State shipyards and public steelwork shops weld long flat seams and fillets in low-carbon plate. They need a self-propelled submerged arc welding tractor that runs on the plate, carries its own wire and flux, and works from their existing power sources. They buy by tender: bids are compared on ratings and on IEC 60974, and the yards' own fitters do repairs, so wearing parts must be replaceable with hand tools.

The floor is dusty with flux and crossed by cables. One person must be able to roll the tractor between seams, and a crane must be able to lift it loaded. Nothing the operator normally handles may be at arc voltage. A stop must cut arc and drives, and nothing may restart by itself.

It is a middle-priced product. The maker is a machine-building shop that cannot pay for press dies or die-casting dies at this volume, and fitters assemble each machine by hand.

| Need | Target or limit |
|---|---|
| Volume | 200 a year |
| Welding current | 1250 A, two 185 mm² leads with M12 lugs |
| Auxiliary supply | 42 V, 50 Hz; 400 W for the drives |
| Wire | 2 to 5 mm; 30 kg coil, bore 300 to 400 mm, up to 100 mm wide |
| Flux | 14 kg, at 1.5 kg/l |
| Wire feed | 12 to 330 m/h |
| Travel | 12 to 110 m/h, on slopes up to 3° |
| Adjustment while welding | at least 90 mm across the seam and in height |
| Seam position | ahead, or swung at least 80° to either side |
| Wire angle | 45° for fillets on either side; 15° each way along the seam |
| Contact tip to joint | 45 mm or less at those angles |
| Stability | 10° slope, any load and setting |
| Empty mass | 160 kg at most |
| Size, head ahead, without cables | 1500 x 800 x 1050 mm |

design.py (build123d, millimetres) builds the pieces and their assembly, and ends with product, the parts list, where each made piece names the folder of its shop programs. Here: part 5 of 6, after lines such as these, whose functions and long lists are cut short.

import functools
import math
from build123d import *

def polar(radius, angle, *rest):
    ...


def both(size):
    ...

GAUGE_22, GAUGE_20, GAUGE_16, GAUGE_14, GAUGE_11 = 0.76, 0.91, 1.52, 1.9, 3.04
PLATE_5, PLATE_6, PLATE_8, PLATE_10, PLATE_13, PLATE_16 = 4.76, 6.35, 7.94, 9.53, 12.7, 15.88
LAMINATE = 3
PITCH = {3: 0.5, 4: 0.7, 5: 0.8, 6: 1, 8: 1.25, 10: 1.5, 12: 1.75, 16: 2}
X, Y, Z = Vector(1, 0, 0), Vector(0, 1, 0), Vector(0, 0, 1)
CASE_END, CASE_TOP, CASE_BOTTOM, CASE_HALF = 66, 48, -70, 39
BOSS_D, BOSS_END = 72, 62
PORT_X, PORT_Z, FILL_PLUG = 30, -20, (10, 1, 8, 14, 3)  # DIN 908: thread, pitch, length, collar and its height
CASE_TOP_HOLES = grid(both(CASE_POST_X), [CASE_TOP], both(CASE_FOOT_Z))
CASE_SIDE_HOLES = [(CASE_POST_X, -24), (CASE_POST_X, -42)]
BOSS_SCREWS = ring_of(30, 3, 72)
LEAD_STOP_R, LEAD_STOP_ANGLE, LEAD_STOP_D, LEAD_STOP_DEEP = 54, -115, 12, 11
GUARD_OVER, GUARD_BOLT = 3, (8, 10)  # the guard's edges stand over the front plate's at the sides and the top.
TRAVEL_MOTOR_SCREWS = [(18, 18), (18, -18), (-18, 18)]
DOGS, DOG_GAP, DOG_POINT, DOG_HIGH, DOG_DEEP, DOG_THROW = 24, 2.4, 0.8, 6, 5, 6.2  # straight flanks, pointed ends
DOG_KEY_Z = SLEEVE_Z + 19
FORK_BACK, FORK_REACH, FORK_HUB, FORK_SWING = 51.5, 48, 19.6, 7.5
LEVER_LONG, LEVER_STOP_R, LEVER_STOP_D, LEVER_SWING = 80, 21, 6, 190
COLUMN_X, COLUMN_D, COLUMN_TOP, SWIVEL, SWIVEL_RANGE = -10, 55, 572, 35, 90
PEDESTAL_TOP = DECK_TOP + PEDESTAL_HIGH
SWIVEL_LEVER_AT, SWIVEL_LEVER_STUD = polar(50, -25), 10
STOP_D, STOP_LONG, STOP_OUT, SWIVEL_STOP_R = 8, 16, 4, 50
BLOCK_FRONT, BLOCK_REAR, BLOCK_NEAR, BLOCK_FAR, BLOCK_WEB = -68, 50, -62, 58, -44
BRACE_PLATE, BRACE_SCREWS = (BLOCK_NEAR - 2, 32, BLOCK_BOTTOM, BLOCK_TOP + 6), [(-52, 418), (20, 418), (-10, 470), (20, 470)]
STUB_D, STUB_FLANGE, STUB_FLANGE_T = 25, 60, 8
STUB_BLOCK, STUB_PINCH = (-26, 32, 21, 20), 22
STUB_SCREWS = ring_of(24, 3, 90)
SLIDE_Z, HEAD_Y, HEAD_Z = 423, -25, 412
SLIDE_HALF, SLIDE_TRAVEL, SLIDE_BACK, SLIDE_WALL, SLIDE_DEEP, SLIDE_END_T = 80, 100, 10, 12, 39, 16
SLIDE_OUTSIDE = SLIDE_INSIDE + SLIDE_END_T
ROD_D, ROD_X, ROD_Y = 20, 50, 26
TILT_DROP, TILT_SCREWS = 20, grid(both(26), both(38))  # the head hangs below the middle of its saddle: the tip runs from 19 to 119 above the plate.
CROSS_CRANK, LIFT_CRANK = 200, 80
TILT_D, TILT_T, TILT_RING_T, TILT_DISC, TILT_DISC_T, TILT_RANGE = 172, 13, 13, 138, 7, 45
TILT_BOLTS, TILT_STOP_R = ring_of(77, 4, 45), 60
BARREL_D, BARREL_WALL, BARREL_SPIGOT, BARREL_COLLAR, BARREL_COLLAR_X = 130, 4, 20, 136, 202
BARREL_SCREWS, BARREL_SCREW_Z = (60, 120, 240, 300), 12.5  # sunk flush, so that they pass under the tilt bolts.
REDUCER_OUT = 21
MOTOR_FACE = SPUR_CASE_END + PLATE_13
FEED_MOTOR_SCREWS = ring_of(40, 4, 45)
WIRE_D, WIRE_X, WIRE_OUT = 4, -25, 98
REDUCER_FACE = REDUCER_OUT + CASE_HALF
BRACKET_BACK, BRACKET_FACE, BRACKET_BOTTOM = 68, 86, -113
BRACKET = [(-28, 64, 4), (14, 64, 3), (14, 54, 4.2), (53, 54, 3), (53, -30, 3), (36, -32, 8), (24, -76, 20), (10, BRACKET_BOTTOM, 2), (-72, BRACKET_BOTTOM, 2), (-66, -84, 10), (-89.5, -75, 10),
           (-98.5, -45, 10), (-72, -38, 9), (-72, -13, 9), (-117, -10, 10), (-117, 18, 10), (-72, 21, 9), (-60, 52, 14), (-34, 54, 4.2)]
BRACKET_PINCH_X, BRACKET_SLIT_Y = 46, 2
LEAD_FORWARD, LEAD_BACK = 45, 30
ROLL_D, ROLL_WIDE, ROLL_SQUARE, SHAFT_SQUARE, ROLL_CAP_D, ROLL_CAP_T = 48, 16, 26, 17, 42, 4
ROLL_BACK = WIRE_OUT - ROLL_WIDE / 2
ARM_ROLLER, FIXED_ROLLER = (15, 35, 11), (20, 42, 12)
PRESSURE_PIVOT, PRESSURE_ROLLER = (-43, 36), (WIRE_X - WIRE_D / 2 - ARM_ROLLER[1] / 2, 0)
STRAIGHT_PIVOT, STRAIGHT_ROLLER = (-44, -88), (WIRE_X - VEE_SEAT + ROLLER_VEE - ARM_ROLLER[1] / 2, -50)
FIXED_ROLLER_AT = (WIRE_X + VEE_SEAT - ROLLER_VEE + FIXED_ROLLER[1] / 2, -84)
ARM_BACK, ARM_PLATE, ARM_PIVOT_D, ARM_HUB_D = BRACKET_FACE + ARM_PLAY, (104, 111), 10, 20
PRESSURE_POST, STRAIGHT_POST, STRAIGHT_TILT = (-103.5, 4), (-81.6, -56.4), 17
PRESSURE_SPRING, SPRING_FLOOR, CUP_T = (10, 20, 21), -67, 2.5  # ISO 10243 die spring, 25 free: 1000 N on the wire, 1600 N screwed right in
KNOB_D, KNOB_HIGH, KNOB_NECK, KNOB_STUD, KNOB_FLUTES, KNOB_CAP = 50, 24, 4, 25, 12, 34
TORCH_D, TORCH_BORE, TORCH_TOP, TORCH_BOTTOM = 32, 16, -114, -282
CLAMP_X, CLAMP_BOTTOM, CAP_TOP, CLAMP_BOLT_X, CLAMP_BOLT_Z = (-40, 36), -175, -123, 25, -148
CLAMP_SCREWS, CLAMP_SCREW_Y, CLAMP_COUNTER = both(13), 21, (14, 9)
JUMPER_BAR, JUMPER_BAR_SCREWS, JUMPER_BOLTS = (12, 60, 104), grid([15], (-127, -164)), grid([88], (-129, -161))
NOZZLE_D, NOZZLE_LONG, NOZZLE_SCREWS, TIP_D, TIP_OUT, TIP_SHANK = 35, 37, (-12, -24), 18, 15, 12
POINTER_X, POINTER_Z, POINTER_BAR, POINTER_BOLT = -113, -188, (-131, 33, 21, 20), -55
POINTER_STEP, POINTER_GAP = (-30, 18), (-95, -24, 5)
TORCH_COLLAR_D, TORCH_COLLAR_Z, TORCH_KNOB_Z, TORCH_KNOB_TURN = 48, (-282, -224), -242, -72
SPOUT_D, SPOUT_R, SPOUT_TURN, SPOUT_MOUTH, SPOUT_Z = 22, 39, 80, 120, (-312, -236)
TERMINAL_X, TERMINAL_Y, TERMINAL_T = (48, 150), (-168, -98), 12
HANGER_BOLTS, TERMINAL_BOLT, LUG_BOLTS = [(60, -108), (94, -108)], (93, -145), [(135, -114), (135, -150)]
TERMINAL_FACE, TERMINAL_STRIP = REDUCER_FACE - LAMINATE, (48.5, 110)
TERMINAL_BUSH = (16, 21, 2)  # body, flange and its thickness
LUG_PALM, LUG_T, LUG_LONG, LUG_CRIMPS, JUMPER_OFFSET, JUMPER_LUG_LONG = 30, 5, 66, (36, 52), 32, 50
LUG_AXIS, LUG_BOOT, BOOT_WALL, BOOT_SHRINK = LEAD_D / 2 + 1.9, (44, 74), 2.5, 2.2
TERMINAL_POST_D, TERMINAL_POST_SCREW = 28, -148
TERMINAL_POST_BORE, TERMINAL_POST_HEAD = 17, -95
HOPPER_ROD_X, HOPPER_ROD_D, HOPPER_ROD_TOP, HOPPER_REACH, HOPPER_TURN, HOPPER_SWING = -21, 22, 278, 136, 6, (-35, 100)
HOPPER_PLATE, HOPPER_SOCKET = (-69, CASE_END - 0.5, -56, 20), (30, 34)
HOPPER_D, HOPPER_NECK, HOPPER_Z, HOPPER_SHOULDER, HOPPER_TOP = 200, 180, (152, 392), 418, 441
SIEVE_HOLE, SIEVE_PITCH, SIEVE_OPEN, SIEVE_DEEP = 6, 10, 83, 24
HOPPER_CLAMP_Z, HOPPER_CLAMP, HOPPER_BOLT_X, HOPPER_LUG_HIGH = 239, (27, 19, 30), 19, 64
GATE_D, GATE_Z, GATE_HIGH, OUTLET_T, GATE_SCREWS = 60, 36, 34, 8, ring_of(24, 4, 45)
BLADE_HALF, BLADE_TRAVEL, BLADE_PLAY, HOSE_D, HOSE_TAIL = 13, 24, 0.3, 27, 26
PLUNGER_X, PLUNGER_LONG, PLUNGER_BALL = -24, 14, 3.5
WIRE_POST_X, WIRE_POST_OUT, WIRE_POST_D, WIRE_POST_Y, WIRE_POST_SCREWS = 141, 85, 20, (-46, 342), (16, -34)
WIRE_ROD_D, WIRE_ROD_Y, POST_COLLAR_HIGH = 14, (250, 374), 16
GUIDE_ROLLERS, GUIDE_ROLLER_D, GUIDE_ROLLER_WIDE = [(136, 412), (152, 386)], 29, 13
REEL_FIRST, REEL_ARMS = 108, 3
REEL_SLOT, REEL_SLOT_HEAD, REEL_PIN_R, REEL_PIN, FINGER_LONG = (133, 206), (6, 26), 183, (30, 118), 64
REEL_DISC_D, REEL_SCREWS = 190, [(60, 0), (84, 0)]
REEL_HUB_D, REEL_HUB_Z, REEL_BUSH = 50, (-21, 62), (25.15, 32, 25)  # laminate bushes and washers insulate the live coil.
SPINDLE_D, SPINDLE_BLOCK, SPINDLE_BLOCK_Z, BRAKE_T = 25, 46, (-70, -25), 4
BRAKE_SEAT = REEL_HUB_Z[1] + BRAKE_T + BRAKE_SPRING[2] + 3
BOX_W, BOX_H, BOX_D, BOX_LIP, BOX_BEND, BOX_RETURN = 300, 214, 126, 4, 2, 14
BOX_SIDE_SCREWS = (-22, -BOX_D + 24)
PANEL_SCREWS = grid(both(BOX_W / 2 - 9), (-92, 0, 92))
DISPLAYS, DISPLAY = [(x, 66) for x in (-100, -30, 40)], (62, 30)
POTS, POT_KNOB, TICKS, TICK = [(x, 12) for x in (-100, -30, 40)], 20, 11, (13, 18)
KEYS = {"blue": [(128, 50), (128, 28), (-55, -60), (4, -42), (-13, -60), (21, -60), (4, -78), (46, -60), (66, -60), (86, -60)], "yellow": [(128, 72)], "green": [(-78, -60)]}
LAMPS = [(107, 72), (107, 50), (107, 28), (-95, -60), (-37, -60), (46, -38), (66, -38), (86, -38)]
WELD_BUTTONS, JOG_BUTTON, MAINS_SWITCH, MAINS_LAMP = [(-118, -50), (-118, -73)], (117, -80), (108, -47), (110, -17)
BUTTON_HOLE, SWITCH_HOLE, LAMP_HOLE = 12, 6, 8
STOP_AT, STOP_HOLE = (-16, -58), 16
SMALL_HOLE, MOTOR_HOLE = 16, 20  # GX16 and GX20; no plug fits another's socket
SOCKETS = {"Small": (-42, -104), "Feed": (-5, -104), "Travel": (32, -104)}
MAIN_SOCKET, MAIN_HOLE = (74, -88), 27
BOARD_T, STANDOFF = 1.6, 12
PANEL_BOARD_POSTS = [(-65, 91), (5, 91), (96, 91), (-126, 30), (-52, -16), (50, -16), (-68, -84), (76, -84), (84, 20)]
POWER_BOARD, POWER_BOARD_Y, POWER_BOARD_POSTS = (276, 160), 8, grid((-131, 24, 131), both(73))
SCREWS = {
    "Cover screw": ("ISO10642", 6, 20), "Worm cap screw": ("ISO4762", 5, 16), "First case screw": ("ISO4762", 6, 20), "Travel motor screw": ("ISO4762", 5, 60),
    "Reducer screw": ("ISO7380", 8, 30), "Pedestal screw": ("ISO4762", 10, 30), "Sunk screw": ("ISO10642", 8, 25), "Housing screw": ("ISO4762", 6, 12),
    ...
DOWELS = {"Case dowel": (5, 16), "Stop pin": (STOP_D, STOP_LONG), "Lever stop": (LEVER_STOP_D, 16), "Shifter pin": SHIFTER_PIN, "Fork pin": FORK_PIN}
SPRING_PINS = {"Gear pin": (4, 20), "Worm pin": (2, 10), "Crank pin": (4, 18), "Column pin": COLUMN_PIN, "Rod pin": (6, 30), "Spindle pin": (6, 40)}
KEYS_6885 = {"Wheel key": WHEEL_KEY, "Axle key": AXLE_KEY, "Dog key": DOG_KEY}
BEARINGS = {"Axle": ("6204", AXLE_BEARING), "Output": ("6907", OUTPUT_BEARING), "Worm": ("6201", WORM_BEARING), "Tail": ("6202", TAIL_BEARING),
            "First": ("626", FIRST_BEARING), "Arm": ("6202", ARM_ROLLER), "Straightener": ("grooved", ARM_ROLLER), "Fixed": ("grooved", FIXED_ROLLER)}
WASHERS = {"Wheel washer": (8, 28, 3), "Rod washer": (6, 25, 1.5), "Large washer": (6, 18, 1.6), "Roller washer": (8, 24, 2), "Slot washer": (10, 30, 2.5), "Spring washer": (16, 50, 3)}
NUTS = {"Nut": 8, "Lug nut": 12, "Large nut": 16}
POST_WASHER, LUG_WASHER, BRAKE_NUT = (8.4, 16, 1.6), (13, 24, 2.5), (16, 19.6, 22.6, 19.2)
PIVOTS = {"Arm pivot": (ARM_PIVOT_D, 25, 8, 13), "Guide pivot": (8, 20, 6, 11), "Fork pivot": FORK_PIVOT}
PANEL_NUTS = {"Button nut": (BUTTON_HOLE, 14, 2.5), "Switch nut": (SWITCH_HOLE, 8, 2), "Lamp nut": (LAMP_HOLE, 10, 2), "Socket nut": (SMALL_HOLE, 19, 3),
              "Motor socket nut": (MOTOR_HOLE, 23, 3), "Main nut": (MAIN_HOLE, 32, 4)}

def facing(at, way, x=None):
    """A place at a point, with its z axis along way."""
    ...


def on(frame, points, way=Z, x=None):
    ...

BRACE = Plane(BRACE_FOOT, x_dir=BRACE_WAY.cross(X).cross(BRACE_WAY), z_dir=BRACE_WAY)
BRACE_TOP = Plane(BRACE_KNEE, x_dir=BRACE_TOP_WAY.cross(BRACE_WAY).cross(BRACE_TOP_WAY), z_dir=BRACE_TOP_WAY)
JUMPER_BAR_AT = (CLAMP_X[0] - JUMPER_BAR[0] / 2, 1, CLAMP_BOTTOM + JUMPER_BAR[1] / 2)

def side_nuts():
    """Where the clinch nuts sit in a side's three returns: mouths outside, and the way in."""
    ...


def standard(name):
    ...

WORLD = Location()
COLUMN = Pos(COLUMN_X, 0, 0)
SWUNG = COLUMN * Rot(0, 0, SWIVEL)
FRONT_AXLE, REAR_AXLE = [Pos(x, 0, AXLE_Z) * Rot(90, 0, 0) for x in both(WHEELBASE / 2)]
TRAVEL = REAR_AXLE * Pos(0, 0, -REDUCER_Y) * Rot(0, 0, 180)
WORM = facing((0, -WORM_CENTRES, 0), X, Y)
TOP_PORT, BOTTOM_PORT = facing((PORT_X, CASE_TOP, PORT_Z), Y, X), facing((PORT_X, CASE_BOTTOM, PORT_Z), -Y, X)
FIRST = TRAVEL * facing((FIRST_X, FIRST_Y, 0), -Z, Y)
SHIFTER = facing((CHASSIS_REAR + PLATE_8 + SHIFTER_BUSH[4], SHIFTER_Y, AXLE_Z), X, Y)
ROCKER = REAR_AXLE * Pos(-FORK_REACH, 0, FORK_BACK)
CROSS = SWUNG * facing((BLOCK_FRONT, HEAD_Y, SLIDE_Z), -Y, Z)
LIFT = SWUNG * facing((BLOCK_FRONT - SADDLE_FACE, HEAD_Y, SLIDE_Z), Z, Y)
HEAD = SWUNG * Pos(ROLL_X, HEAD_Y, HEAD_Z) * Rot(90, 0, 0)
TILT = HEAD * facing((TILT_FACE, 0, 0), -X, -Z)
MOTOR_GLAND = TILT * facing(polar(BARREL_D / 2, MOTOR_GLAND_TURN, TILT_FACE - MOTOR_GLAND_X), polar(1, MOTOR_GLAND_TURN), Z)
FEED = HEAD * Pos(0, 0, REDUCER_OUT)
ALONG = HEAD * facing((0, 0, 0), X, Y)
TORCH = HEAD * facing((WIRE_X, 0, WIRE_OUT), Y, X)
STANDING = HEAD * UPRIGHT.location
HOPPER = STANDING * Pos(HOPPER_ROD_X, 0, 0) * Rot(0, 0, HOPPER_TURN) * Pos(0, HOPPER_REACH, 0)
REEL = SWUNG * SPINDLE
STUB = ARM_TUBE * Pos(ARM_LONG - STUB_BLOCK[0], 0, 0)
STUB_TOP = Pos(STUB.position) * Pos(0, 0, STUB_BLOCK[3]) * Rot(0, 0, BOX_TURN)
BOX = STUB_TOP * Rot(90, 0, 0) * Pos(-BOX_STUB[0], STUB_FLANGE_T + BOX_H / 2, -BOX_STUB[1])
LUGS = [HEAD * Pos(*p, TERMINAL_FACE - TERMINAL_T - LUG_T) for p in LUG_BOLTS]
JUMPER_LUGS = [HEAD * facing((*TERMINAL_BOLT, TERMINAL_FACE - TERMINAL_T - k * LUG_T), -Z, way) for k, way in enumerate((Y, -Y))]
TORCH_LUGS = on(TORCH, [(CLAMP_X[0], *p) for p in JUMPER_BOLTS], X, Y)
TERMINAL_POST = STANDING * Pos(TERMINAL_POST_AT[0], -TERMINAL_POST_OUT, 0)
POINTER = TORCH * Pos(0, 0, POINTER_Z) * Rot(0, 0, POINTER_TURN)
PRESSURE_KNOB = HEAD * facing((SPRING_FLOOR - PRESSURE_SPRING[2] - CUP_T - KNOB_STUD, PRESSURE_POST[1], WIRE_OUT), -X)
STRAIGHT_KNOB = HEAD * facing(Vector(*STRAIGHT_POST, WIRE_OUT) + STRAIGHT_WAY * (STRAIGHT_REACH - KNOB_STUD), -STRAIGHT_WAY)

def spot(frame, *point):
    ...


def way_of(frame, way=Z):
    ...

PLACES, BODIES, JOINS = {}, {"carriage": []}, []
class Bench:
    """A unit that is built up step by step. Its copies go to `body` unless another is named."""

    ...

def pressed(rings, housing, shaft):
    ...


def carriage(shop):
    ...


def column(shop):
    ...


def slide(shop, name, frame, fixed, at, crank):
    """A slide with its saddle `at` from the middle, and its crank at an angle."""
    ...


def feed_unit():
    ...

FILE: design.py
def head(shop):
    shop.body = "lift saddle"
    flange_ = shop.fit("Tilt flange", TILT, 10)
    shop.screw("Sunk screw", TILT, [(*p, 0) for p in TILT_SCREWS])
    shop.fit("Stop pin", TILT * Pos(TILT_STOP_R, 0, STOP_OUT - STOP_LONG), 14, join=("press", flange_))
    shop.fit("Tilt disc", TILT, 14, body="head")
    shop.fit("Tilt ring", TILT, 42)
    shop.screw("Tilt bolt", TILT, [(*p, TILT_RING_T) for p in TILT_BOLTS])
    shop.body = "head"
    shop.take(feed_unit(), TILT, Z, 30)
    for a in BARREL_SCREWS:
        shop.screw("Barrel screw", TILT, [polar(BARREL_COLLAR / 2, a, TILT_RING_T + BARREL_SCREW_Z)], Vector(polar(1, a)))
    shop.fit("Gland", MOTOR_GLAND, 10)
    shop.fit("Terminal post", TERMINAL_POST, 10, -Z)
    seat = TERMINAL_POST * facing((0, 0, TERMINAL_POST_HEAD), -Z)
    shop.fit("Post washer", seat, 80)
    shop.fit("Terminal post screw", seat * Pos(0, 0, POST_WASHER[2]), 120)
    unit, back = Bench("terminal", "head"), TERMINAL_FACE - TERMINAL_T
    unit.fit("Terminal", HEAD * facing((TERMINAL_X[0], sum(TERMINAL_Y) / 2, TERMINAL_FACE - TERMINAL_T / 2), X, -Z))
    unit.fit("Terminal insulator", HEAD * facing((TERMINAL_STRIP[0], HANGER_BOLTS[0][1], TERMINAL_FACE + LAMINATE / 2), X, -Z), 5, -X)
    unit.fit("Terminal hanger", HEAD * Pos(0, 0, REDUCER_FACE), 5)
    unit.fit("Terminal bush", on(HEAD, [(*p, REDUCER_FACE + PLATE_5) for p in HANGER_BOLTS]), 8)
    unit.screw("Cover screw", HEAD, [(*p, REDUCER_FACE + PLATE_5 + TERMINAL_BUSH[2]) for p in HANGER_BOLTS])
    unit.screw("Jumper bolt", HEAD, [(*TERMINAL_BOLT, TERMINAL_FACE)])
    for lug in JUMPER_LUGS:
        unit.steps.append({"put": unit.place("Jumper lug", [lug]), "from": way_of(lug), "travel": 30})
    unit.fit("Large nut", HEAD * facing((*TERMINAL_BOLT, back - 2 * LUG_T), -Z, X), 22)
    for lug in LUGS:
        unit.fit("Lug boot", lug * facing((0, 0, LUG_AXIS), X, Y), 25, join=("press", unit.fit("Lead lug", lug, 30, -Z)))
    unit.fit("Lug washer", on(HEAD, [(*p, TERMINAL_FACE) for p in LUG_BOLTS]), 8)
    unit.screw("Lead bolt", HEAD, [(*p, TERMINAL_FACE + LUG_WASHER[2]) for p in LUG_BOLTS])
    unit.fit("Lug washer", [lug * facing((0, 0, 0), -Z) for lug in LUGS], 18)
    unit.fit("Lug nut", [lug * facing((0, 0, -LUG_WASHER[2]), -Z, Y) for lug in LUGS], 16)
    shop.take(unit, HEAD, Z, 75)
    shop.screw("Hanger screw", HEAD, [(*p, REDUCER_FACE + PLATE_5) for p in CASE_SIDE_HOLES])
    shop.screw("Terminal screw", TERMINAL_POST, [(-TERMINAL_POST_D / 2, 0, TERMINAL_POST_SCREW)], -X)


def knob(name, frame, body):
    unit = Bench(name, body)
    wheel = unit.fit("Knob", frame)
    unit.fit("Knob cap", frame * Pos(0, 0, KNOB_NECK + KNOB_HIGH - 2), 5, join=("press", wheel))
    return unit


def feed_bracket(shop):
    shop.body = "head"
    shop.fit("Lead stop", HEAD * Pos(polar(LEAD_STOP_R, LEAD_STOP_ANGLE, REDUCER_FACE - LEAD_STOP_DEEP)), 14, join=("glue", "Worm housing-2"))
    shop.fit("Boss insulator", HEAD, 50)
    unit = Bench("bracket", "bracket")
    bracket = unit.fit("Feed bracket", HEAD)
    unit.fit("Knob post", [HEAD * Pos(*PRESSURE_POST, 0), HEAD * Pos(*STRAIGHT_POST, 0) * Rot(0, 0, STRAIGHT_TILT)], 20, join=("press", bracket))
    unit.fit("Torch clamp", TORCH, 10, -Z)
    unit.screw("Torch clamp screw", TORCH, [(x, CLAMP_SCREW_Y, CLAMP_BOTTOM + CLAMP_COUNTER[1]) for x in CLAMP_SCREWS], -Z)
    shop.take(unit, HEAD, Z, 45)
    unit = Bench("jumper bar", "bracket")
    unit.fit("Jumper bar", TORCH * facing(JUMPER_BAR_AT, Y, X))
    unit.fit("Lead lug", TORCH_LUGS, 8)
    unit.fit("Lug washer", [lug * Pos(0, 0, LUG_T) for lug in TORCH_LUGS], 8)
    unit.screw("Lug bolt", TORCH, [(CLAMP_X[0] + LUG_T + LUG_WASHER[2], *p) for p in JUMPER_BOLTS], X)
    shop.take(unit, TORCH, -X, 30)
    shop.screw("Sunk screw", TORCH, [(CLAMP_X[0] - JUMPER_BAR[0], *p) for p in JUMPER_BAR_SCREWS], -X, "bracket")
    shop.fit("Bracket retainer", HEAD * Pos(0, 0, REDUCER_OUT + BOSS_END), 30)
    shop.fit("Boss cap", HEAD * Pos(0, 0, BRACKET_FACE), 25)
    shop.screw("Boss screw", HEAD, [(*p, BRACKET_FACE + GAUGE_16) for p in BOSS_SCREWS])
    shop.body = "feed shaft"
    shop.fit("Roll bush", HEAD, 28)
    shop.fit("Feed roll", HEAD * Pos(0, 0, WIRE_OUT), 20)
    shop.fit("Roll cap", HEAD * Pos(0, 0, ROLL_BACK + ROLL_WIDE), 8)
    shop.fit("Roller washer", HEAD * Pos(0, 0, ROLL_BACK + ROLL_WIDE + ROLL_CAP_T), 8)
    shop.screw("End bolt", HEAD, [(0, 0, ROLL_BACK + ROLL_WIDE + ROLL_CAP_T + WASHERS["Roller washer"][2])])
    shop.body = "bracket"
    shop.screw("Bracket screw", HEAD, [(BRACKET_PINCH_X, BRACKET[3][1], (BRACKET_BACK + BRACKET_FACE) / 2 - 1)], Y)
    stud, top = shop.fit("Roller stud", HEAD * Pos(*FIXED_ROLLER_AT, 0), 10), WIRE_OUT + FIXED_ROLLER[2] / 2
    pressed(shop.bearing("Fixed", HEAD * Pos(*FIXED_ROLLER_AT, top - FIXED_ROLLER[2]), 16, outer="fixed roller"), None, stud)
    shop.fit("Roller washer", HEAD * Pos(*FIXED_ROLLER_AT, top), 8)
    shop.screw("Roller bolt", HEAD, [(*FIXED_ROLLER_AT, top + WASHERS["Roller washer"][2])])
    for job, kind, pivot, roller in (("pressure", "Arm", PRESSURE_PIVOT, PRESSURE_ROLLER), ("straightening", "Straightener", STRAIGHT_PIVOT, STRAIGHT_ROLLER)):
        unit, wheel, axis = Bench(f"{job} arm", f"{job} arm"), Bench(f"{job} roller", f"{job} arm"), HEAD * Pos(*roller, 0)
        pin = wheel.fit("Roller pin", axis)
        pressed(wheel.bearing(kind, axis * Pos(0, 0, WIRE_OUT - ARM_ROLLER[2] / 2), 24, outer=f"{job} roller"), None, pin)
        wheel.fit("Roller shim", axis * Pos(0, 0, WIRE_OUT + ARM_ROLLER[2] / 2), 12)
        unit.fit(f"{job} arm".capitalize(), HEAD)
        unit.take(wheel, HEAD, -Z, 28)
        unit.fit("Large washer", axis * Pos(0, 0, ARM_PLATE[1]), 5)
        unit.screw("Washer screw", axis, [(0, 0, ARM_PLATE[1] + WASHERS["Large washer"][2])])
        if job == "pressure":
            unit.fit("Pressure spring", PRESSURE_KNOB * Pos(0, 0, -KNOB_STUD - CUP_T - PRESSURE_SPRING[2]), 15, body="pressure knob")
            unit.fit("Spring cup", PRESSURE_KNOB * facing((0, 0, -KNOB_STUD - CUP_T), -Z), 10, -Z, "pressure knob")
        shop.take(unit, HEAD, Z, 35)
        shop.fit("Arm pivot", HEAD * Pos(*pivot, ARM_PLATE[1]), 42)
    for name, frame in (("pressure knob", PRESSURE_KNOB), ("straightening knob", STRAIGHT_KNOB)):
        shop.take(knob(name, frame, name), frame, Z, 30)


def torch(shop):
    unit, nose = Bench("torch", "bracket"), TORCH * Pos(0, 0, TORCH_BOTTOM)
    tube = unit.fit("Torch tube", TORCH)
    unit.fit("Inlet guide", TORCH * Pos(0, 0, TORCH_TOP), 24, join=("press", tube))
    collar, frame = Bench("torch collar", "bracket"), TORCH * Rot(0, 0, TORCH_KNOB_TURN)
    body = collar.fit("Torch collar", frame)
    collar.fit("Flux spout", TORCH * Pos(polar(SPOUT_R, SPOUT_TURN, SPOUT_Z[0])) * Rot(0, 0, SPOUT_MOUTH), 80, -Z, join=("solder", body))  # silver solder
    unit.take(collar, TORCH, -Z, 75)
    wheel = frame * facing((TORCH_D / 2 + KNOB_STUD, 0, TORCH_KNOB_Z), X)
    unit.take(knob("torch knob", wheel, "bracket"), wheel, Z, 30)
    unit.fit("Nozzle", nose, 20, -Z)
    unit.fit("Torch liner", TORCH, 200, -Z)
    unit.fit("Contact tip", nose * Pos(0, 0, -NOZZLE_LONG), 35, -Z)
    unit.screw("Tip screw", nose, [(0, 0.025 - TIP_SHANK / 2 - SCREWS["Tip screw"][2], z) for z in NOZZLE_SCREWS], -Y)
    bars, deep, half = POINTER, POINTER_STEP[1], POINTER_BAR[3] / 2
    unit.fit("Pointer bar", bars * Rot(180, 0, 0), 25, -Y)
    bush = unit.fit("Pointer bush", bars * Pos(POINTER_X, 0, 0), 25, -Y)
    unit.fit("Pointer bar", bars, 25, -Y)
    unit.screw("Pointer bolt", bars, [(POINTER_BOLT, -deep, 0)], -Y)
    unit.fit("Nut", bars * facing((POINTER_BOLT, deep, 0), Y), 10)
    unit.fit("Pointer", bars * Pos(POINTER_X, 0, half + 5), 45, join=("glue", bush))
    shop.take(unit, TORCH, -Y, 70)
    shop.fit("Torch cap", TORCH, 25, -Y)
    shop.screw("Torch cap screw", TORCH, [(x, -11, CLAMP_BOLT_Z) for x in both(CLAMP_BOLT_X)], -Y)


def hopper(shop):
    shop.body = "head"
    stand, top = Bench("hopper stand", "head"), STANDING * Pos(HOPPER_ROD_X, 0, CASE_TOP + PLATE_8)
    plate = stand.fit("Hopper plate", STANDING * Pos(0, 0, CASE_TOP))
    socket = stand.fit("Hopper socket", top, 10, join=("weld", plate))
    rod = stand.fit("Hopper rod", top, 40)
    stand.pin("Rod pin", top, HOPPER_SOCKET[1] - 10, socket, rod)
    shop.take(stand, STANDING, Z, 20)
    shop.screw("Plate screw", FEED, [(x, y + PLATE_8, z) for x, y, z in CASE_TOP_HOLES], Y)
    shop.fit("Breather", FEED * TOP_PORT, 20)
    unit, gate, outlet_frame = Bench("hopper", "hopper"), Bench("gate", "hopper"), HOPPER * Pos(0, 0, GATE_Z)
    shell = unit.fit("Hopper shell", HOPPER)
    cone = unit.fit("Hopper cone", HOPPER, 10, -Z, join=("weld", shell))
    collar = unit.fit("Hopper collar", HOPPER * Pos(0, 0, HOPPER_TOP) * Rot(180, 0, 0), 10, -Z, join=("weld", shell))
    unit.fit("Hopper outlet", outlet_frame, 10, -Z, join=("weld", cone))
    pad = unit.fit("Hopper pad", HOPPER, 15, -Y, join=("weld", shell))
    unit.fit("Hopper lug", HOPPER * Pos(0, 0, HOPPER_CLAMP_Z), 15, -Y, join=("weld", pad))
    gate.fit("Gate body", outlet_frame)
    gate.fit("Gate blade", outlet_frame * Pos(0, 0, -GAUGE_14), 6, body="gate blade")
    unit.take(gate, HOPPER, -Z, 10)
    unit.screw("Gate screw", outlet_frame, [(*p, -12) for p in GATE_SCREWS], -Z)
    unit.fit("Ball plunger", outlet_frame * Pos(PLUNGER_X, 0, -GAUGE_14 - BLADE_PLAY), 14, -Z)
    clamp, shop.body = HOPPER * Pos(0, -HOPPER_REACH, HOPPER_CLAMP_Z), "hopper"
    shop.fit("Hopper clamp", [clamp * Rot(0, 0, 180), clamp], 20, -Y)
    shop.take(unit, HOPPER, Y, 70)
    shop.screw("Hopper screw", clamp, [(x, -HOPPER_CLAMP[1], 0) for x in both(HOPPER_BOLT_X)], -Y)
    shop.fit("Sieve", HOPPER * Pos(0, 0, HOPPER_TOP - SIEVE_DEEP), 30, join=("rests", collar))


def wire_guide(shop):
    shop.body = "head"
    unit, upright = Bench("wire guide", "head"), STANDING * Pos(WIRE_POST_X, -WIRE_POST_OUT, 0)
    post = unit.fit("Wire post", upright * Pos(0, 0, WIRE_POST_Y[0]))
    collar = unit.fit("Post collar", upright * Pos(0, 0, WIRE_POST_Y[1]), 12, join=("weld", post))
    unit.fit("Wire rod", upright * Pos(0, 0, WIRE_ROD_Y[0]), 105, join=("clamp", collar))
    unit.screw("Post collar screw", upright, [(19, -8, WIRE_POST_Y[1])], -Y)
    unit.fit("Guide block", HEAD, 14, Y)
    for k, p in enumerate(GUIDE_ROLLERS):
        unit.fit("Guide roller", HEAD * Pos(*p, WIRE_OUT), 8, body=f"guide roller {k + 1}")
    first, second = (Vector(p) for p in GUIDE_ROLLERS)
    under = WIRE_OUT - GUIDE_ROLLER_WIDE / 2 - 0.2 + PIVOTS["Guide pivot"][1]
    unit.fit("Guide bar", HEAD * facing((first + second) / 2 + Z * (under - PLATE_6), Z, second - first), 8)
    unit.fit("Guide pivot", on(HEAD, [(*p, under) for p in GUIDE_ROLLERS]), 34)
    shop.take(unit, HEAD, Z, 30)
    shop.screw("Wire post screw", HEAD, [(WIRE_POST_X, y, WIRE_POST_OUT + WIRE_POST_D / 2) for y in WIRE_POST_SCREWS])


def cassette(shop):
    shop.body = "column"
    mast, seat = Bench("brace", "column"), SWUNG * facing((BLOCK_REAR, 0, 0), X, Y)
    plate = mast.fit("Brace plate", seat)
    brace = mast.fit("Brace", SWUNG * BRACE.location, 15, join=("weld", plate))
    top = mast.fit("Brace top", SWUNG * BRACE_TOP.location, 25, join=("weld", brace))
    block_ = mast.fit("Spindle block", REEL * Pos(0, 0, SPINDLE_BLOCK_Z[0]), 10, -X, join=("weld", top))
    mast.pin("Spindle pin", REEL * Rot(0, 0, 90), sum(SPINDLE_BLOCK_Z) / 2, block_, mast.fit("Spindle", REEL, 50))
    mast.fit("Warning label", REEL * facing((-SPINDLE_BLOCK / 2, 0, sum(SPINDLE_BLOCK_Z) / 2), -X, Z), 5, join=("glue", block_))
    shop.take(mast, SWUNG, X, 25)
    shop.screw("Plate screw", seat, [(*p, PLATE_10) for p in BRACE_SCREWS])
    unit, (low, high) = Bench("cassette", "cassette"), REEL_HUB_Z
    hub = unit.fit("Reel hub", REEL)
    unit.fit("Reel disc", REEL * Rot(0, 0, REEL_FIRST), 30, -Z, join=("weld", hub))
    for z, way in ((low, -Z), (high - REEL_BUSH[2], Z)):
        unit.fit("Reel bush", REEL * Pos(0, 0, z), 28, way, join=("glue", hub))
    for k in range(REEL_ARMS):
        spoke = REEL * Rot(0, 0, REEL_FIRST + k * 360 / REEL_ARMS)
        unit.fit("Reel arm", spoke * Rot(180, 0, 0), 30)
        unit.screw("Reel arm bolt", spoke, [(*p, -GAUGE_11) for p in REEL_SCREWS], -Z)
        unit.fit("Reel pin", spoke * Pos(REEL_PIN_R, 0, 0), 10)
        unit.fit("Slot washer", spoke * facing((REEL_PIN_R, 0, -GAUGE_11), -Z), 20)
        unit.screw("Reel pin bolt", spoke, [(REEL_PIN_R, 0, -GAUGE_11 - WASHERS["Slot washer"][2])], -Z)
        unit.fit("Reel finger", spoke * Pos(REEL_PIN_R, 0, REEL_PIN[1]), 10)
        unit.screw("Finger bolt", spoke, [(REEL_PIN_R, 0, REEL_PIN[1] + PLATE_10)])
    shop.fit("Brake washer", REEL * Pos(0, 0, SPINDLE_BLOCK_Z[1]), 145)
    shop.take(unit, REEL, Z, 140)
    shop.fit("Brake washer", REEL * Pos(0, 0, high), 62)
    shop.fit("Brake spring", REEL * Pos(0, 0, high + BRAKE_T), 57)
    shop.fit("Spring washer", REEL * Pos(0, 0, BRAKE_SEAT - WASHERS["Spring washer"][2]), 28)
    shop.fit("Brake nut", REEL * Pos(0, 0, BRAKE_SEAT), 26)


def through_sheet(unit, name, nut_name, frame, points, way):
    """Parts in round holes of the box, each with its nut behind the sheet."""
    for place in on(frame, points, way):
        unit.fit(name, place, 35)
        unit.fit(nut_name, place * facing((0, 0, -GAUGE_14), -Z), 32 if name == "Stop button" else 14)

def control_box(shop):
    unit, front, board = Bench("control box", "column"), Bench("front panel", "column"), Bench("panel board", "column")
    back, top = BOX * Pos(0, 0, -BOX_D), BOX_H / 2
    unit.fit("Box wrap", back)
    unit.fit("Box stub", STUB_TOP, 10, -Z)
    unit.fit("Box doubler", STUB_TOP * Pos(0, 0, STUB_FLANGE_T + GAUGE_14), 10)
    unit.screw("Doubler screw", STUB_TOP, [(*p, STUB_FLANGE_T + GAUGE_14 + GAUGE_11) for p in STUB_SCREWS])
    posts = [(x, y + POWER_BOARD_Y) for x, y in POWER_BOARD_POSTS]
    unit.fit("Standoff", on(back, [(*p, GAUGE_14) for p in posts]), 125)
    unit.screw("Board screw", back, [(*p, 0) for p in posts], -Z)
    unit.fit("Power board", back * Pos(0, POWER_BOARD_Y, GAUGE_14 + STANDOFF), 120)
    unit.screw("Board screw", back, [(*p, GAUGE_14 + STANDOFF + BOARD_T) for p in posts])
    through_sheet(unit, "Stop button", "Socket nut", BOX, [(STOP_AT[0], top, STOP_AT[1])], Y)
    for job, (x, z) in SOCKETS.items():
        through_sheet(unit, f"{job} socket", "Socket nut" if job == "Small" else "Motor socket nut", BOX, [(x, -top, z)], -Y)
    through_sheet(unit, "Main socket", "Main nut", BOX, [(MAIN_SOCKET[0], -top, MAIN_SOCKET[1])], -Y)
    for side in (-1, 1):
        wall, frame = Bench(f"box side {side + 2}", "column"), BOX * facing((side * BOX_W / 2, 0, 0), -X * side, -Z)
        sheet = wall.fit("Box side", frame)
        for mouths, way in side_nuts():
            wall.fit("Clinch nut", on(frame, [Vector(p) + way * GAUGE_14 for p in mouths], way), 4, join=("press", sheet))
        unit.take(wall, frame, -Z, 18)
    for side in (-1, 1):
        unit.screw("Box screw", BOX, [(x, side * top, z) for x in both(BOX_W / 2 - 9) for z in BOX_SIDE_SCREWS], Y * side)
    card = board.fit("Panel board", BOX * Pos(0, 0, -STANDOFF - BOARD_T))
    for name, points in (("Display", DISPLAYS), ("Lamp", LAMPS), ("Potentiometer", POTS), *((f"{colour} key".capitalize(), keys) for colour, keys in KEYS.items())):
        board.fit(name, [BOX * Pos(*p, -STANDOFF) for p in points], 28, join=("solder", card))
    front.fit("Panel", BOX)
    for name, nut_name, points in (("Weld button", "Button nut", WELD_BUTTONS), ("Jog button", "Button nut", [JOG_BUTTON]), ("Mains switch", "Switch nut", [MAINS_SWITCH]), ("Mains lamp", "Lamp nut", [MAINS_LAMP])):
        through_sheet(front, name, nut_name, BOX, [(*p, GAUGE_14) for p in points], Z)
    front.fit("Standoff", [BOX * Pos(*p, -STANDOFF) for p in PANEL_BOARD_POSTS], 10, -Z)
    front.screw("Board screw", BOX, [(*p, GAUGE_14) for p in PANEL_BOARD_POSTS])
    front.take(board, BOX, -Z, 28)
    front.screw("Board screw", BOX, [(*p, -STANDOFF - BOARD_T) for p in PANEL_BOARD_POSTS], -Z)
    for k, p in enumerate(POTS):
        front.fit("Pot knob", BOX * Pos(*p, 3), 14, join=("press", f"Potentiometer-{k + 1}"))
    unit.take(front, BOX, Z, 25)
    unit.screw("Box screw", BOX, [(*p, GAUGE_14) for p in PANEL_SCREWS])
    for job, (x, z) in SOCKETS.items():
        unit.fit(f"{job} plug", on(BOX, [(x, -top - 2, z)], -Y, X), 10)
    unit.fit("Main plug", on(BOX, [(MAIN_SOCKET[0], -top - 4, MAIN_SOCKET[1])], -Y, X), 10)
    shop.take(unit, WORLD, Z, 75)
    shop.screw("Stub screw", STUB, [(STUB_PINCH, -STUB_BLOCK[2], 0)], -Y)
    JOINS.append(["Stub block-1", "Box stub-1", "clamp"])


def tractor():
    shop = Bench("tractor", "carriage")
    carriage(shop)
    column(shop)
    slide(shop, "cross", CROSS, "column", 0, CROSS_CRANK)
    slide(shop, "lift", LIFT, "cross saddle", HEAD_Z + TILT_DROP - SLIDE_Z, LIFT_CRANK)
    for unit in (head, feed_bracket, torch, hopper, wire_guide, cassette, control_box):
        unit(shop)
    return shop.steps


# ---------------------------------------------------------------- Materials and bought pieces

STEEL, S355, SHEET, C45, GEAR_STEEL, ALU = "mild steel S235", "structural steel S355", "steel DC01", "steel C45", "case-hardening steel 16MnCr5", "aluminium 6061-T6"
BLACK, ORANGE, ZINC, PAPER = "black paint", "#f0561c paint", "zinc steel", "#6b4226 plastic"
MADE = {
    (STEEL, BLACK): "Near channel, Far channel, Deck, Front cover, Handle plate, Handle tube, Column block, Beam collar, Beam, Brace plate, Brace, Brace top, Spindle block, "
                    "Arm saddle, Back saddle, Box arm, Stub block, Motor flange, Motor barrel, Post pad, Hopper plate, Hopper socket, Hopper lug, Hopper outlet, "
                    "Post collar, Guide bar",
    (S355, BLACK): "Wire post",
    (S355, ZINC): "Crank arm",
    (STEEL, ZINC): "Corner post, Front plate, Rear plate, Axle housing, Axle spacer, Spring seat, Clutch lever, Clutch fork, Wheel spacer, Pedestal, Swivel journal, Swivel ring, Column, Column plug, Column cap, "
                   "Box stub, Box doubler, Crank hub, Tilt flange, Tilt disc, Roller stud, Knob post, Hopper rod, Wire rod, Terminal hanger, Brush frame",
    (C45, ZINC): "Tilt ring, Spring cup",
    (STEEL, ORANGE): "Reel hub, Reel disc, Reel arm",
    (SHEET, BLACK): "Bottom cover, Hopper shell, Hopper cone, Hopper collar, Hopper pad, Sieve, Panel",
    (SHEET, "#c8401c paint"): "Box wrap, Box side",
    (SHEET, ZINC): "Boss cap, Gate blade, Spur lid",
    (C45, "steel"): "Front axle, Rear axle, Travel hub, Dog sleeve, Shifter, Slide screw, Feed shaft, Roller pin, Inlet guide, Spindle",
    (S355, "steel"): "Torch liner",
    ("hardened shaft steel", "steel"): "Slide rod",
    (GEAR_STEEL, "steel"): "Travel worm, Feed worm, First worm, Feed pinion, Feed gear, Feed roll",
    ("cast iron", BLACK): "Wheel",
    ("rubber NBR", "#b9bbb8 rubber"): "Tyre",
    ("aluminium A356", "aluminium"): "Worm housing",
    (ALU, "aluminium"): "Worm cover, Worm cap, First case, Fork bracket, Lead clamp, Feed bracket, Pressure arm, Straightening arm, Pointer bar, Hopper clamp, Gate body",
    (ALU, BLACK): "Slide base, Slide end, Slide saddle, Spur case, Guide block",
    (ALU, "#8d8a72 paint"): "Reel pin, Reel finger",
    ("phosphor bronze", "bronze"): "Slide nut",
    ("brass C360", "nickel"): "Screw bearing, Torch cap",
    ("brass C360", "copper"): "Torch clamp, Torch collar",
    ("brass C260", "brass"): "Flux spout, Rating plate",
    ("copper", "copper"): "Torch tube, Nozzle, Contact tip, Jumper bar",
    ("copper", "tin"): "Terminal",
    ("phenolic laminate", PAPER): "Roll bush, Roll cap, Boss insulator, Bracket retainer, Lead stop, Terminal insulator, Terminal bush, Terminal post, Front guard, Pointer bush, Brake washer, Reel bush",
    ("acetal (POM)", "#d6d6d0 plastic"): "Guide roller",
    ("spring steel", "steel"): "Clutch spring, Brake spring",
    ("FR4", "green plastic"): "Panel board, Power board",
}


def thread(male, d, pitch, start, end, way=Z, at=(0, 0, 0)):
    return {"male": male, "d": d, "pitch": pitch, "from": list(Vector(at) + way * start), "to": list(Vector(at) + way * end)}


def bought(name, material, finish, grams, *threads, **more):
    return {"bought": name, "material": material, "finish": finish, "grams": round(grams, 1), **({"threads": list(threads)} if threads else {}), **more}


def weighed(name, title, *threads):
    return bought(title, "steel", ZINC if name in WASHERS else "steel", standard(name).volume * 0.00785, *threads)


def piece_list():
    pieces = {name: {"folder": name.lower().replace(" ", "_"), "material": material, "finish": finish} for (material, finish), names in MADE.items() for name in names.split(", ")}
    pieces["Nozzle"]["threads"] = [thread(True, 20, 1.5, 3, 16)]
    pieces["Torch tube"]["threads"] = [thread(False, 20, 1.5, TORCH_BOTTOM, TORCH_BOTTOM + 20)]
    pieces["Wire rod"]["threads"] = [thread(True, 8, 1.25, 2.65, 11, at=(0, 0, WIRE_ROD_Y[1] - WIRE_ROD_Y[0]))]
    pieces["Guide block"]["threads"] = [thread(False, 8, 1.25, 0, 13, Y, (WIRE_POST_X, WIRE_ROD_Y[1], WIRE_POST_OUT))]
    pieces |= {name: {"bought": f"{norm} M{m}x{length}", "finish": ZINC} for name, (norm, m, length) in SCREWS.items()}
    pieces["Barrel screw"]["finish"] = "blackened steel"
    pieces |= {name: {"bought": f"ISO2338 {d}x{length}"} for name, (d, length) in DOWELS.items()}
    pieces |= {name: {"bought": f"ISO4032 M{m}"} for name, m in NUTS.items()}
    pieces |= {name: weighed(name, f"slotted spring pin ISO 8752 {d} x {length}, heavy duty") for name, (d, length) in SPRING_PINS.items()}
    pieces |= {name: weighed(name, f"parallel key DIN6885 A {w} x {h} x {length}, steel C45") for name, (w, h, length, _) in KEYS_6885.items()}
    pieces |= {name: weighed(name, f"large or penny washer M{m}, {d} x {t}, zinc steel") for name, (m, d, t) in WASHERS.items()}
    pieces |= {name: weighed(name, f"socket shoulder bolt ISO 7379, shoulder {d} x {length}, thread M{m} x {long}", thread(True, m, PITCH[m], -length, -length - long)) for name, (d, length, m, long) in PIVOTS.items()}
    titles = {"6907": "deep groove ball bearing 6907-2RS", "grooved": "wire straightening roller, sealed ball bearing with a vee groove"}
    for kind, (number, (bore, outside, width)) in BEARINGS.items():
        for name in (f"{kind} inner ring", f"{kind} outer ring"):
            pieces[name] = weighed(name, f"{titles[number]}, {bore} x {outside} x {width}") if number in titles else {"bought": f"BEARING {number}"}
    fine = {BUTTON_HOLE: 0.75, SWITCH_HOLE: 0.75, LAMP_HOLE: 0.75, SMALL_HOLE: 1, MOTOR_HOLE: 1, MAIN_HOLE: 1.5}
    barrel = lambda d, start, end=0: thread(True, d, fine[d], end, start)
    pieces |= {name: bought(f"panel nut M{m} x {fine[m]}, {flats} across flats", "brass", "nickel", standard(name).volume * 0.0085, thread(False, m, fine[m], 0, high)) for name, (m, flats, high) in PANEL_NUTS.items()}
    pieces |= {f"{colour} key".capitalize(): bought(f"tact switch 12 x 12, 50 mA, with square {colour} cap", "PBT", f"{'#2f7fe0' if colour == 'blue' else colour} plastic", 2) for colour in KEYS}
    for job, hole, rating, grams in (("Small", SMALL_HOLE, "2 pins, 125 V, 7 A", 9), ("Feed", MOTOR_HOLE, "8 pins, 250 V, 5 A", 15), ("Travel", MOTOR_HOLE, "6 pins, 250 V, 7 A", 15)):
        pieces[f"{job} socket"] = bought(f"GX aviation connector, {hole} mm panel socket, {rating}, keyed", "zinc", "nickel", grams, barrel(hole, -9), barrel(hole, 9, 2))
        pieces[f"{job} plug"] = bought(f"GX aviation connector, {hole} mm cable plug, {rating}, keyed", "zinc", "nickel", 1.6 * grams, thread(False, hole, 1, 0, 8))
    travel_motor, feed_motor = "brushed DC motor 63 mm, 48 V 60 W 3000 rpm, with encoder and flush socket", "brushed DC motor 100 mm, 48 V 250 W 2500 rpm, with encoder"
    return pieces | {
        "Travel motor": bought(travel_motor, "steel", BLACK, 750, *[thread(False, 5, 0.8, 0, 12, at=(*p, 0)) for p in TRAVEL_MOTOR_SCREWS]),
        "Travel rotor": bought(travel_motor, "steel", "steel", 350),
        "Feed motor": bought(feed_motor, "steel", BLACK, 3300, *[thread(False, 6, 1, 0, 12, at=(*p, 0)) for p in FEED_MOTOR_SCREWS]),
        "Feed rotor": bought(feed_motor, "steel", "steel", 1700),
        "Worm wheel": bought("throated bronze worm wheel, module 2, 30 teeth, for a single right-hand worm of 24, bore 35 with keyway", "phosphor bronze", "bronze", 325),
        "First wheel": bought("throated bronze worm wheel, module 1.25, 28 teeth, for a single right-hand worm of 15, bore 12 with pin hole", "phosphor bronze", "bronze", 95),
        "Fill plug": bought("screw plug DIN 908 M10 x 1, with seal", "steel", ZINC, 7, thread(True, *FILL_PLUG[:2], 0, -FILL_PLUG[2])),
        "Shaft seal": bought("rotary shaft seal 35 x 47 x 7, type A, nbr", "rubber NBR", "black rubber", 12),
        "End cap": bought("end cover seal 47 x 7, rubber-covered steel, nbr", "rubber NBR", "black rubber", 14),
        "Sealing cap": bought("sealing cap DIN 443, 12", "steel", ZINC, 1.7),
        "Breather": bought("breather plug M10 x 1 with baffle and filter, 26 high", "steel", ZINC, 32, thread(True, *FILL_PLUG[:2], 0, -FILL_PLUG[2])),
        "Hub bush": bought("wrapped composite bush 20 x 23 x 20", "steel", "steel", 15),
        "Torque bush": bought("bonded steel and elastomer bush 8 x 20 x 15/17, 1 kN radial", "steel", "blackened steel", 18),
        "Motor cap": bought("push-in dust cap for a 70 hole, 18 high", "LDPE", "black plastic", 15),
        "Beam cap": bought("ribbed push-in end cap for square tube 60 x 60, wall 3 to 5", "LDPE", "black plastic", 24),
        "Guard bolt": bought("nylon hexagon bolt M8 x 10", "PA6", "#e6e4da plastic", 1.5, thread(True, 8, 1.25, 0, -GUARD_BOLT[1])),
        "Lug boot": bought("heavy-wall heat-shrink sleeve for a 185 mm2 lug, 30 long", "rubber EPDM", "black rubber", 5),
        "Circlip": bought("shaft circlip DIN 471 20 x 1.2, groove 19 x 1.3", "spring steel", "blackened steel", 1.3, flexible=True),
        "Wave washer": bought("wave spring washer 10 x 16 x 0.2, for 10 mm shaft, 30 N", "spring steel", "blackened steel", 0.2, flexible=True),
        "Shifter bush": bought("flanged sintered bush 16 x 22 x 16, flange 28 x 3", "sintered bronze", "bronze", 24),
        "Post washer": {"bought": "ISO7089 M8"},
        "Lug washer": {"bought": "ISO7089 M12"},
        "Brake nut": {"bought": "ISO7040 M16"},
        "Clinch nut": {"bought": "CLINCH M4"},
        "Roller shim": bought("shim ring DIN 988 14 x 20 x 0.5", "steel", "steel", 0.6),
        "Pressure spring": bought("die spring ISO 10243, yellow, 20 x 10, free length 25, 293 N/mm", "spring steel", "#e0b020 paint", 22),
        "Ball plunger": bought("ball plunger M6 x 14, slot, steel, 7 to 14 N", "steel", "blackened steel", 2.5, thread(True, 6, 1, 0, -PLUNGER_LONG)),
        "Rod bush": bought("wrapped composite bush 20 x 23 x 25", "steel", "steel", 19),
        "Handle grip": bought("finger-moulded handle grip for 22 mm tube", "rubber", "#2b2b2e rubber", 32),
        "Cable post": bought("stand-off cable clip for 7 mm, 38 high, stud M6 x 10", "PA6", "#e6dfcf plastic", 8, thread(True, 6, 1, 0, -10)),
        "Crank grip": bought("crank handle 19 x 44, bore 8", "PA6", "black plastic", 10),
        "Grip cap": bought("handle end cap 16", "PA6", "red plastic", 0.7),
        "Knob": bought("fluted knob 50, stud M10 x 25", "PA6", "#a8643c plastic", 75, thread(True, 10, 1.5, 0, -KNOB_STUD)),
        "Knob cap": bought("knob cap 34", "PA6", "#e0281c plastic", 3),
        "Warning label": bought("self-adhesive polycarbonate label 20 x 32, electricity warning sign and text: live while welding, handle only with the welding current off", "PC", "yellow plastic", 0.2),
        "Swivel lever": bought("adjustable clamping lever 45, stud M8 x 10 with brass tip", "zinc", "nickel", 52, thread(True, 8, 1.25, 0, 1 - SWIVEL_LEVER_STUD)),
        "Lifting eye": bought("lifting eye bolt DIN 580 M12", "steel", ZINC, 170, thread(True, 12, 1.75, 0, -20.5)),
        "Gland": bought("cable gland M20 x 1.5, for 6 to 12 mm", "PA6", "light grey plastic", 10, thread(True, 20, 1.5, 0, -8)),
        "Brush plug": bought("slotted screw plug M24 x 1.5", "PA6", "#14b09a plastic", 7, thread(True, 24, 1.5, 0, -8)),
        "Pointer": bought("laser line pointer 16 mm, 5 V 0.2 W, class 2", "aluminium", "aluminium", 45),
        "Lead lug": bought("narrow-palm tubular cable lug 185 mm2, M12", "copper", "tin", 120),
        "Jumper lug": bought("right-angle tubular cable lug 185 mm2, M16", "copper", "tin", 125),
        "Standoff": bought("brass hexagon spacer 12 long, tapped M3 right through", "brass", "brass", 2, thread(False, 3, 0.5, 0, STANDOFF)),
        "Display": bought("three-digit LED display 20 mm, red, 5 V 0.5 W", "PC", "#d81410 plastic", 22),
        "Lamp": bought("LED 5 mm on a spacer, 2 V 20 mA", "PC", "#d9dcae plastic", 0.5),
        "Potentiometer": bought("potentiometer 9 mm, 10k linear, upright, flatted shaft 6", "steel", "steel", 4),
        "Pot knob": bought("push-on control knob 20, bore 6", "ABS", "#e0281c plastic", 4),
        "Weld button": bought("short sealed push button, M12 barrel, 1 NO, 2 A", "PA6", "#2f7fe0 plastic", 6, barrel(BUTTON_HOLE, -11)),
        "Jog button": bought("short sealed push button, M12 barrel, 1 NO, 2 A", "stainless steel", "steel", 9, barrel(BUTTON_HOLE, -11)),
        "Mains switch": bought("miniature toggle switch, 6 mm bush, on-off, 2 A", "brass", "nickel", 5, barrel(SWITCH_HOLE, -11)),
        "Mains lamp": bought("pilot lamp 8 mm, LED, 12 V 0.2 W", "PC", "#cfe6c8 plastic", 3, barrel(LAMP_HOLE, -11)),
        "Stop button": bought("latching emergency stop, M16 barrel, 32 mm mushroom, 2 NC, 3 A", "PA6", "#d8201a plastic", 28, barrel(STOP_HOLE, -32)),
        "Main socket": bought("round connector, 27 mm panel socket, 8 pins, 250 V, 20 A, keyed", "zinc", "nickel", 38, barrel(MAIN_HOLE, -14), barrel(MAIN_HOLE, 11, 4)),
        "Main plug": bought("round connector, 27 mm cable plug, 8 pins, 250 V, 20 A, keyed", "zinc", "#77756c paint", 85, thread(False, MAIN_HOLE, 1.5, 0, 8)),
    }


# ---------------------------------------------------------------- Motion


def joint(name, kind, on_body, moves, frame, way=Z, **more):
    return {"name": name, "type": kind, "on": on_body, "moves": moves, "at": spot(frame), "axis": way_of(frame, way), **more}


LIFT_RANGE = [SLIDE_Z - HEAD_Z - TILT_DROP + end for end in both(SLIDE_TRAVEL / 2)]


def joint_list():
    roller = lambda name, on_body, at: joint(name, "hinge", on_body, name, HEAD * Pos(*at, WIRE_OUT))
    return [
        joint("travel", "hinge", "carriage", "rear axle", REAR_AXLE),
        joint("travel hub", "hinge", "carriage", "travel hub", REAR_AXLE),
        joint("front axle", "hinge", "carriage", "front axle", FRONT_AXLE),
        joint("travel worm", "hinge", "carriage", "travel worm", TRAVEL * WORM),
        joint("travel rotor", "hinge", "carriage", "travel rotor", FIRST),
        # The clutch lever lies on its stop pin at both ends: engaged by its weight, and thrown out past centre by the clutch spring
        joint("clutch", "hinge", "carriage", "shifter", SHIFTER, range=[0, LEVER_SWING]),
        joint("fork", "hinge", "carriage", "fork", ROCKER * Pos(0, 0, PLATE_10 / 2), -Y, range=[0, FORK_SWING]),
        joint("dog", "slide", "rear axle", "dog sleeve", REAR_AXLE * Pos(0, 0, DOG_KEY_Z), range=[0, DOG_THROW]),
        joint("swivel", "hinge", "carriage", "column", COLUMN * Pos(0, 0, PEDESTAL_TOP), range=[end - SWIVEL for end in both(SWIVEL_RANGE)], holds_by=["Swivel lever-1", "Swivel journal-1"]),
        joint("cross", "slide", "column", "cross saddle", CROSS * Pos(0, ROD_Y, 0), range=list(both(SLIDE_TRAVEL / 2))),
        joint("cross crank", "hinge", "column", "cross screw", CROSS * Pos(0, ROD_Y, SLIDE_OUTSIDE), holds_by=["Wave washer-1", "Screw bearing-2"]),
        joint("lift", "slide", "cross saddle", "lift saddle", LIFT * Pos(0, ROD_Y, 0), range=LIFT_RANGE),
        joint("lift crank", "hinge", "cross saddle", "lift screw", LIFT * Pos(0, ROD_Y, SLIDE_OUTSIDE), holds_by=["Wave washer-2", "Screw bearing-4"]),
        joint("tilt", "hinge", "lift saddle", "head", TILT, range=list(both(TILT_RANGE)), holds_by=["Tilt ring-1", "Tilt disc-1"]),
        joint("lead", "hinge", "head", "bracket", HEAD * Pos(0, 0, BRACKET_BACK), range=[-LEAD_FORWARD, LEAD_BACK], holds_by=["Feed bracket-1", "Boss insulator-1"]),
        joint("feed", "hinge", "head", "feed shaft", FEED),
        joint("feed worm", "hinge", "head", "feed worm", FEED * WORM),
        joint("feed rotor", "hinge", "head", "feed rotor", ALONG * Pos(0, 0, MOTOR_FACE)),
        joint("pressure arm", "hinge", "bracket", "pressure arm", HEAD * Pos(*PRESSURE_PIVOT, WIRE_OUT), range=[-4, 4], holds_by="load"),
        joint("straightening arm", "hinge", "bracket", "straightening arm", HEAD * Pos(*STRAIGHT_PIVOT, WIRE_OUT), range=[-7, 1.5]),
        joint("pressure knob", "screw", "bracket", "pressure knob", PRESSURE_KNOB, pitch=PITCH[10], range=[-530, 1700]),
        joint("straightening knob", "screw", "bracket", "straightening knob", STRAIGHT_KNOB, pitch=PITCH[10], range=[-1040, 240]),
        roller("pressure roller", "pressure arm", PRESSURE_ROLLER),
        roller("straightening roller", "straightening arm", STRAIGHT_ROLLER),
        roller("fixed roller", "bracket", FIXED_ROLLER_AT),
        *[roller(f"guide roller {k + 1}", "head", at) for k, at in enumerate(GUIDE_ROLLERS)],
        joint("cassette", "hinge", "column", "cassette", REEL, holds_by=["Brake washer-1", "Reel hub-1"]),
        # For a tilt of over 10 degrees toward the roll's side the hopper is swung ahead of the head, where the hose still falls 33 degrees at full tilt
        joint("hopper", "hinge", "head", "hopper", HOPPER * Pos(0, -HOPPER_REACH, HOPPER_CLAMP_Z), range=list(HOPPER_SWING), holds_by=["Hopper clamp-1", "Hopper rod-1"]),
        joint("gate", "slide", "hopper", "gate blade", HOPPER * Pos(0, 0, GATE_Z), -X, range=[0, BLADE_TRAVEL], holds_by=["Ball plunger-1", "Gate blade-1"]),
    ]


def couple(follows, drive, ratio, *between):
    return {"follows": follows, "drive": drive, "ratio": ratio, "between": list(between)}


def stop(name, at, *between):
    return {"joint": name, "at": at, "between": list(between)}


def coil(copy, frame, length, first, second):
    return {"copy": copy, "from": [first, spot(frame)], "to": [second, spot(frame, 0, 0, length)]}


# ---------------------------------------------------------------- Cables


def cable(d, finish, *runs):
    """Each run is a body, a frame and points in that frame."""
    points = [(body, Vector(spot(frame, *p))) for body, frame, *run in runs for p in run]
    heading = lambda k: (points[min(k + 1, len(points) - 1)][1] - points[k][1]).normalized() + (points[k][1] - points[max(k - 1, 0)][1]).normalized() if 0 < k < len(points) - 1 else points[k or 1][1] - points[(k or 1) - 1][1]
    return {"d": d, "finish": finish, "through": [[body, list(p), [round(v, 3) for v in heading(k).normalized()]] for k, (body, p) in enumerate(points)]}
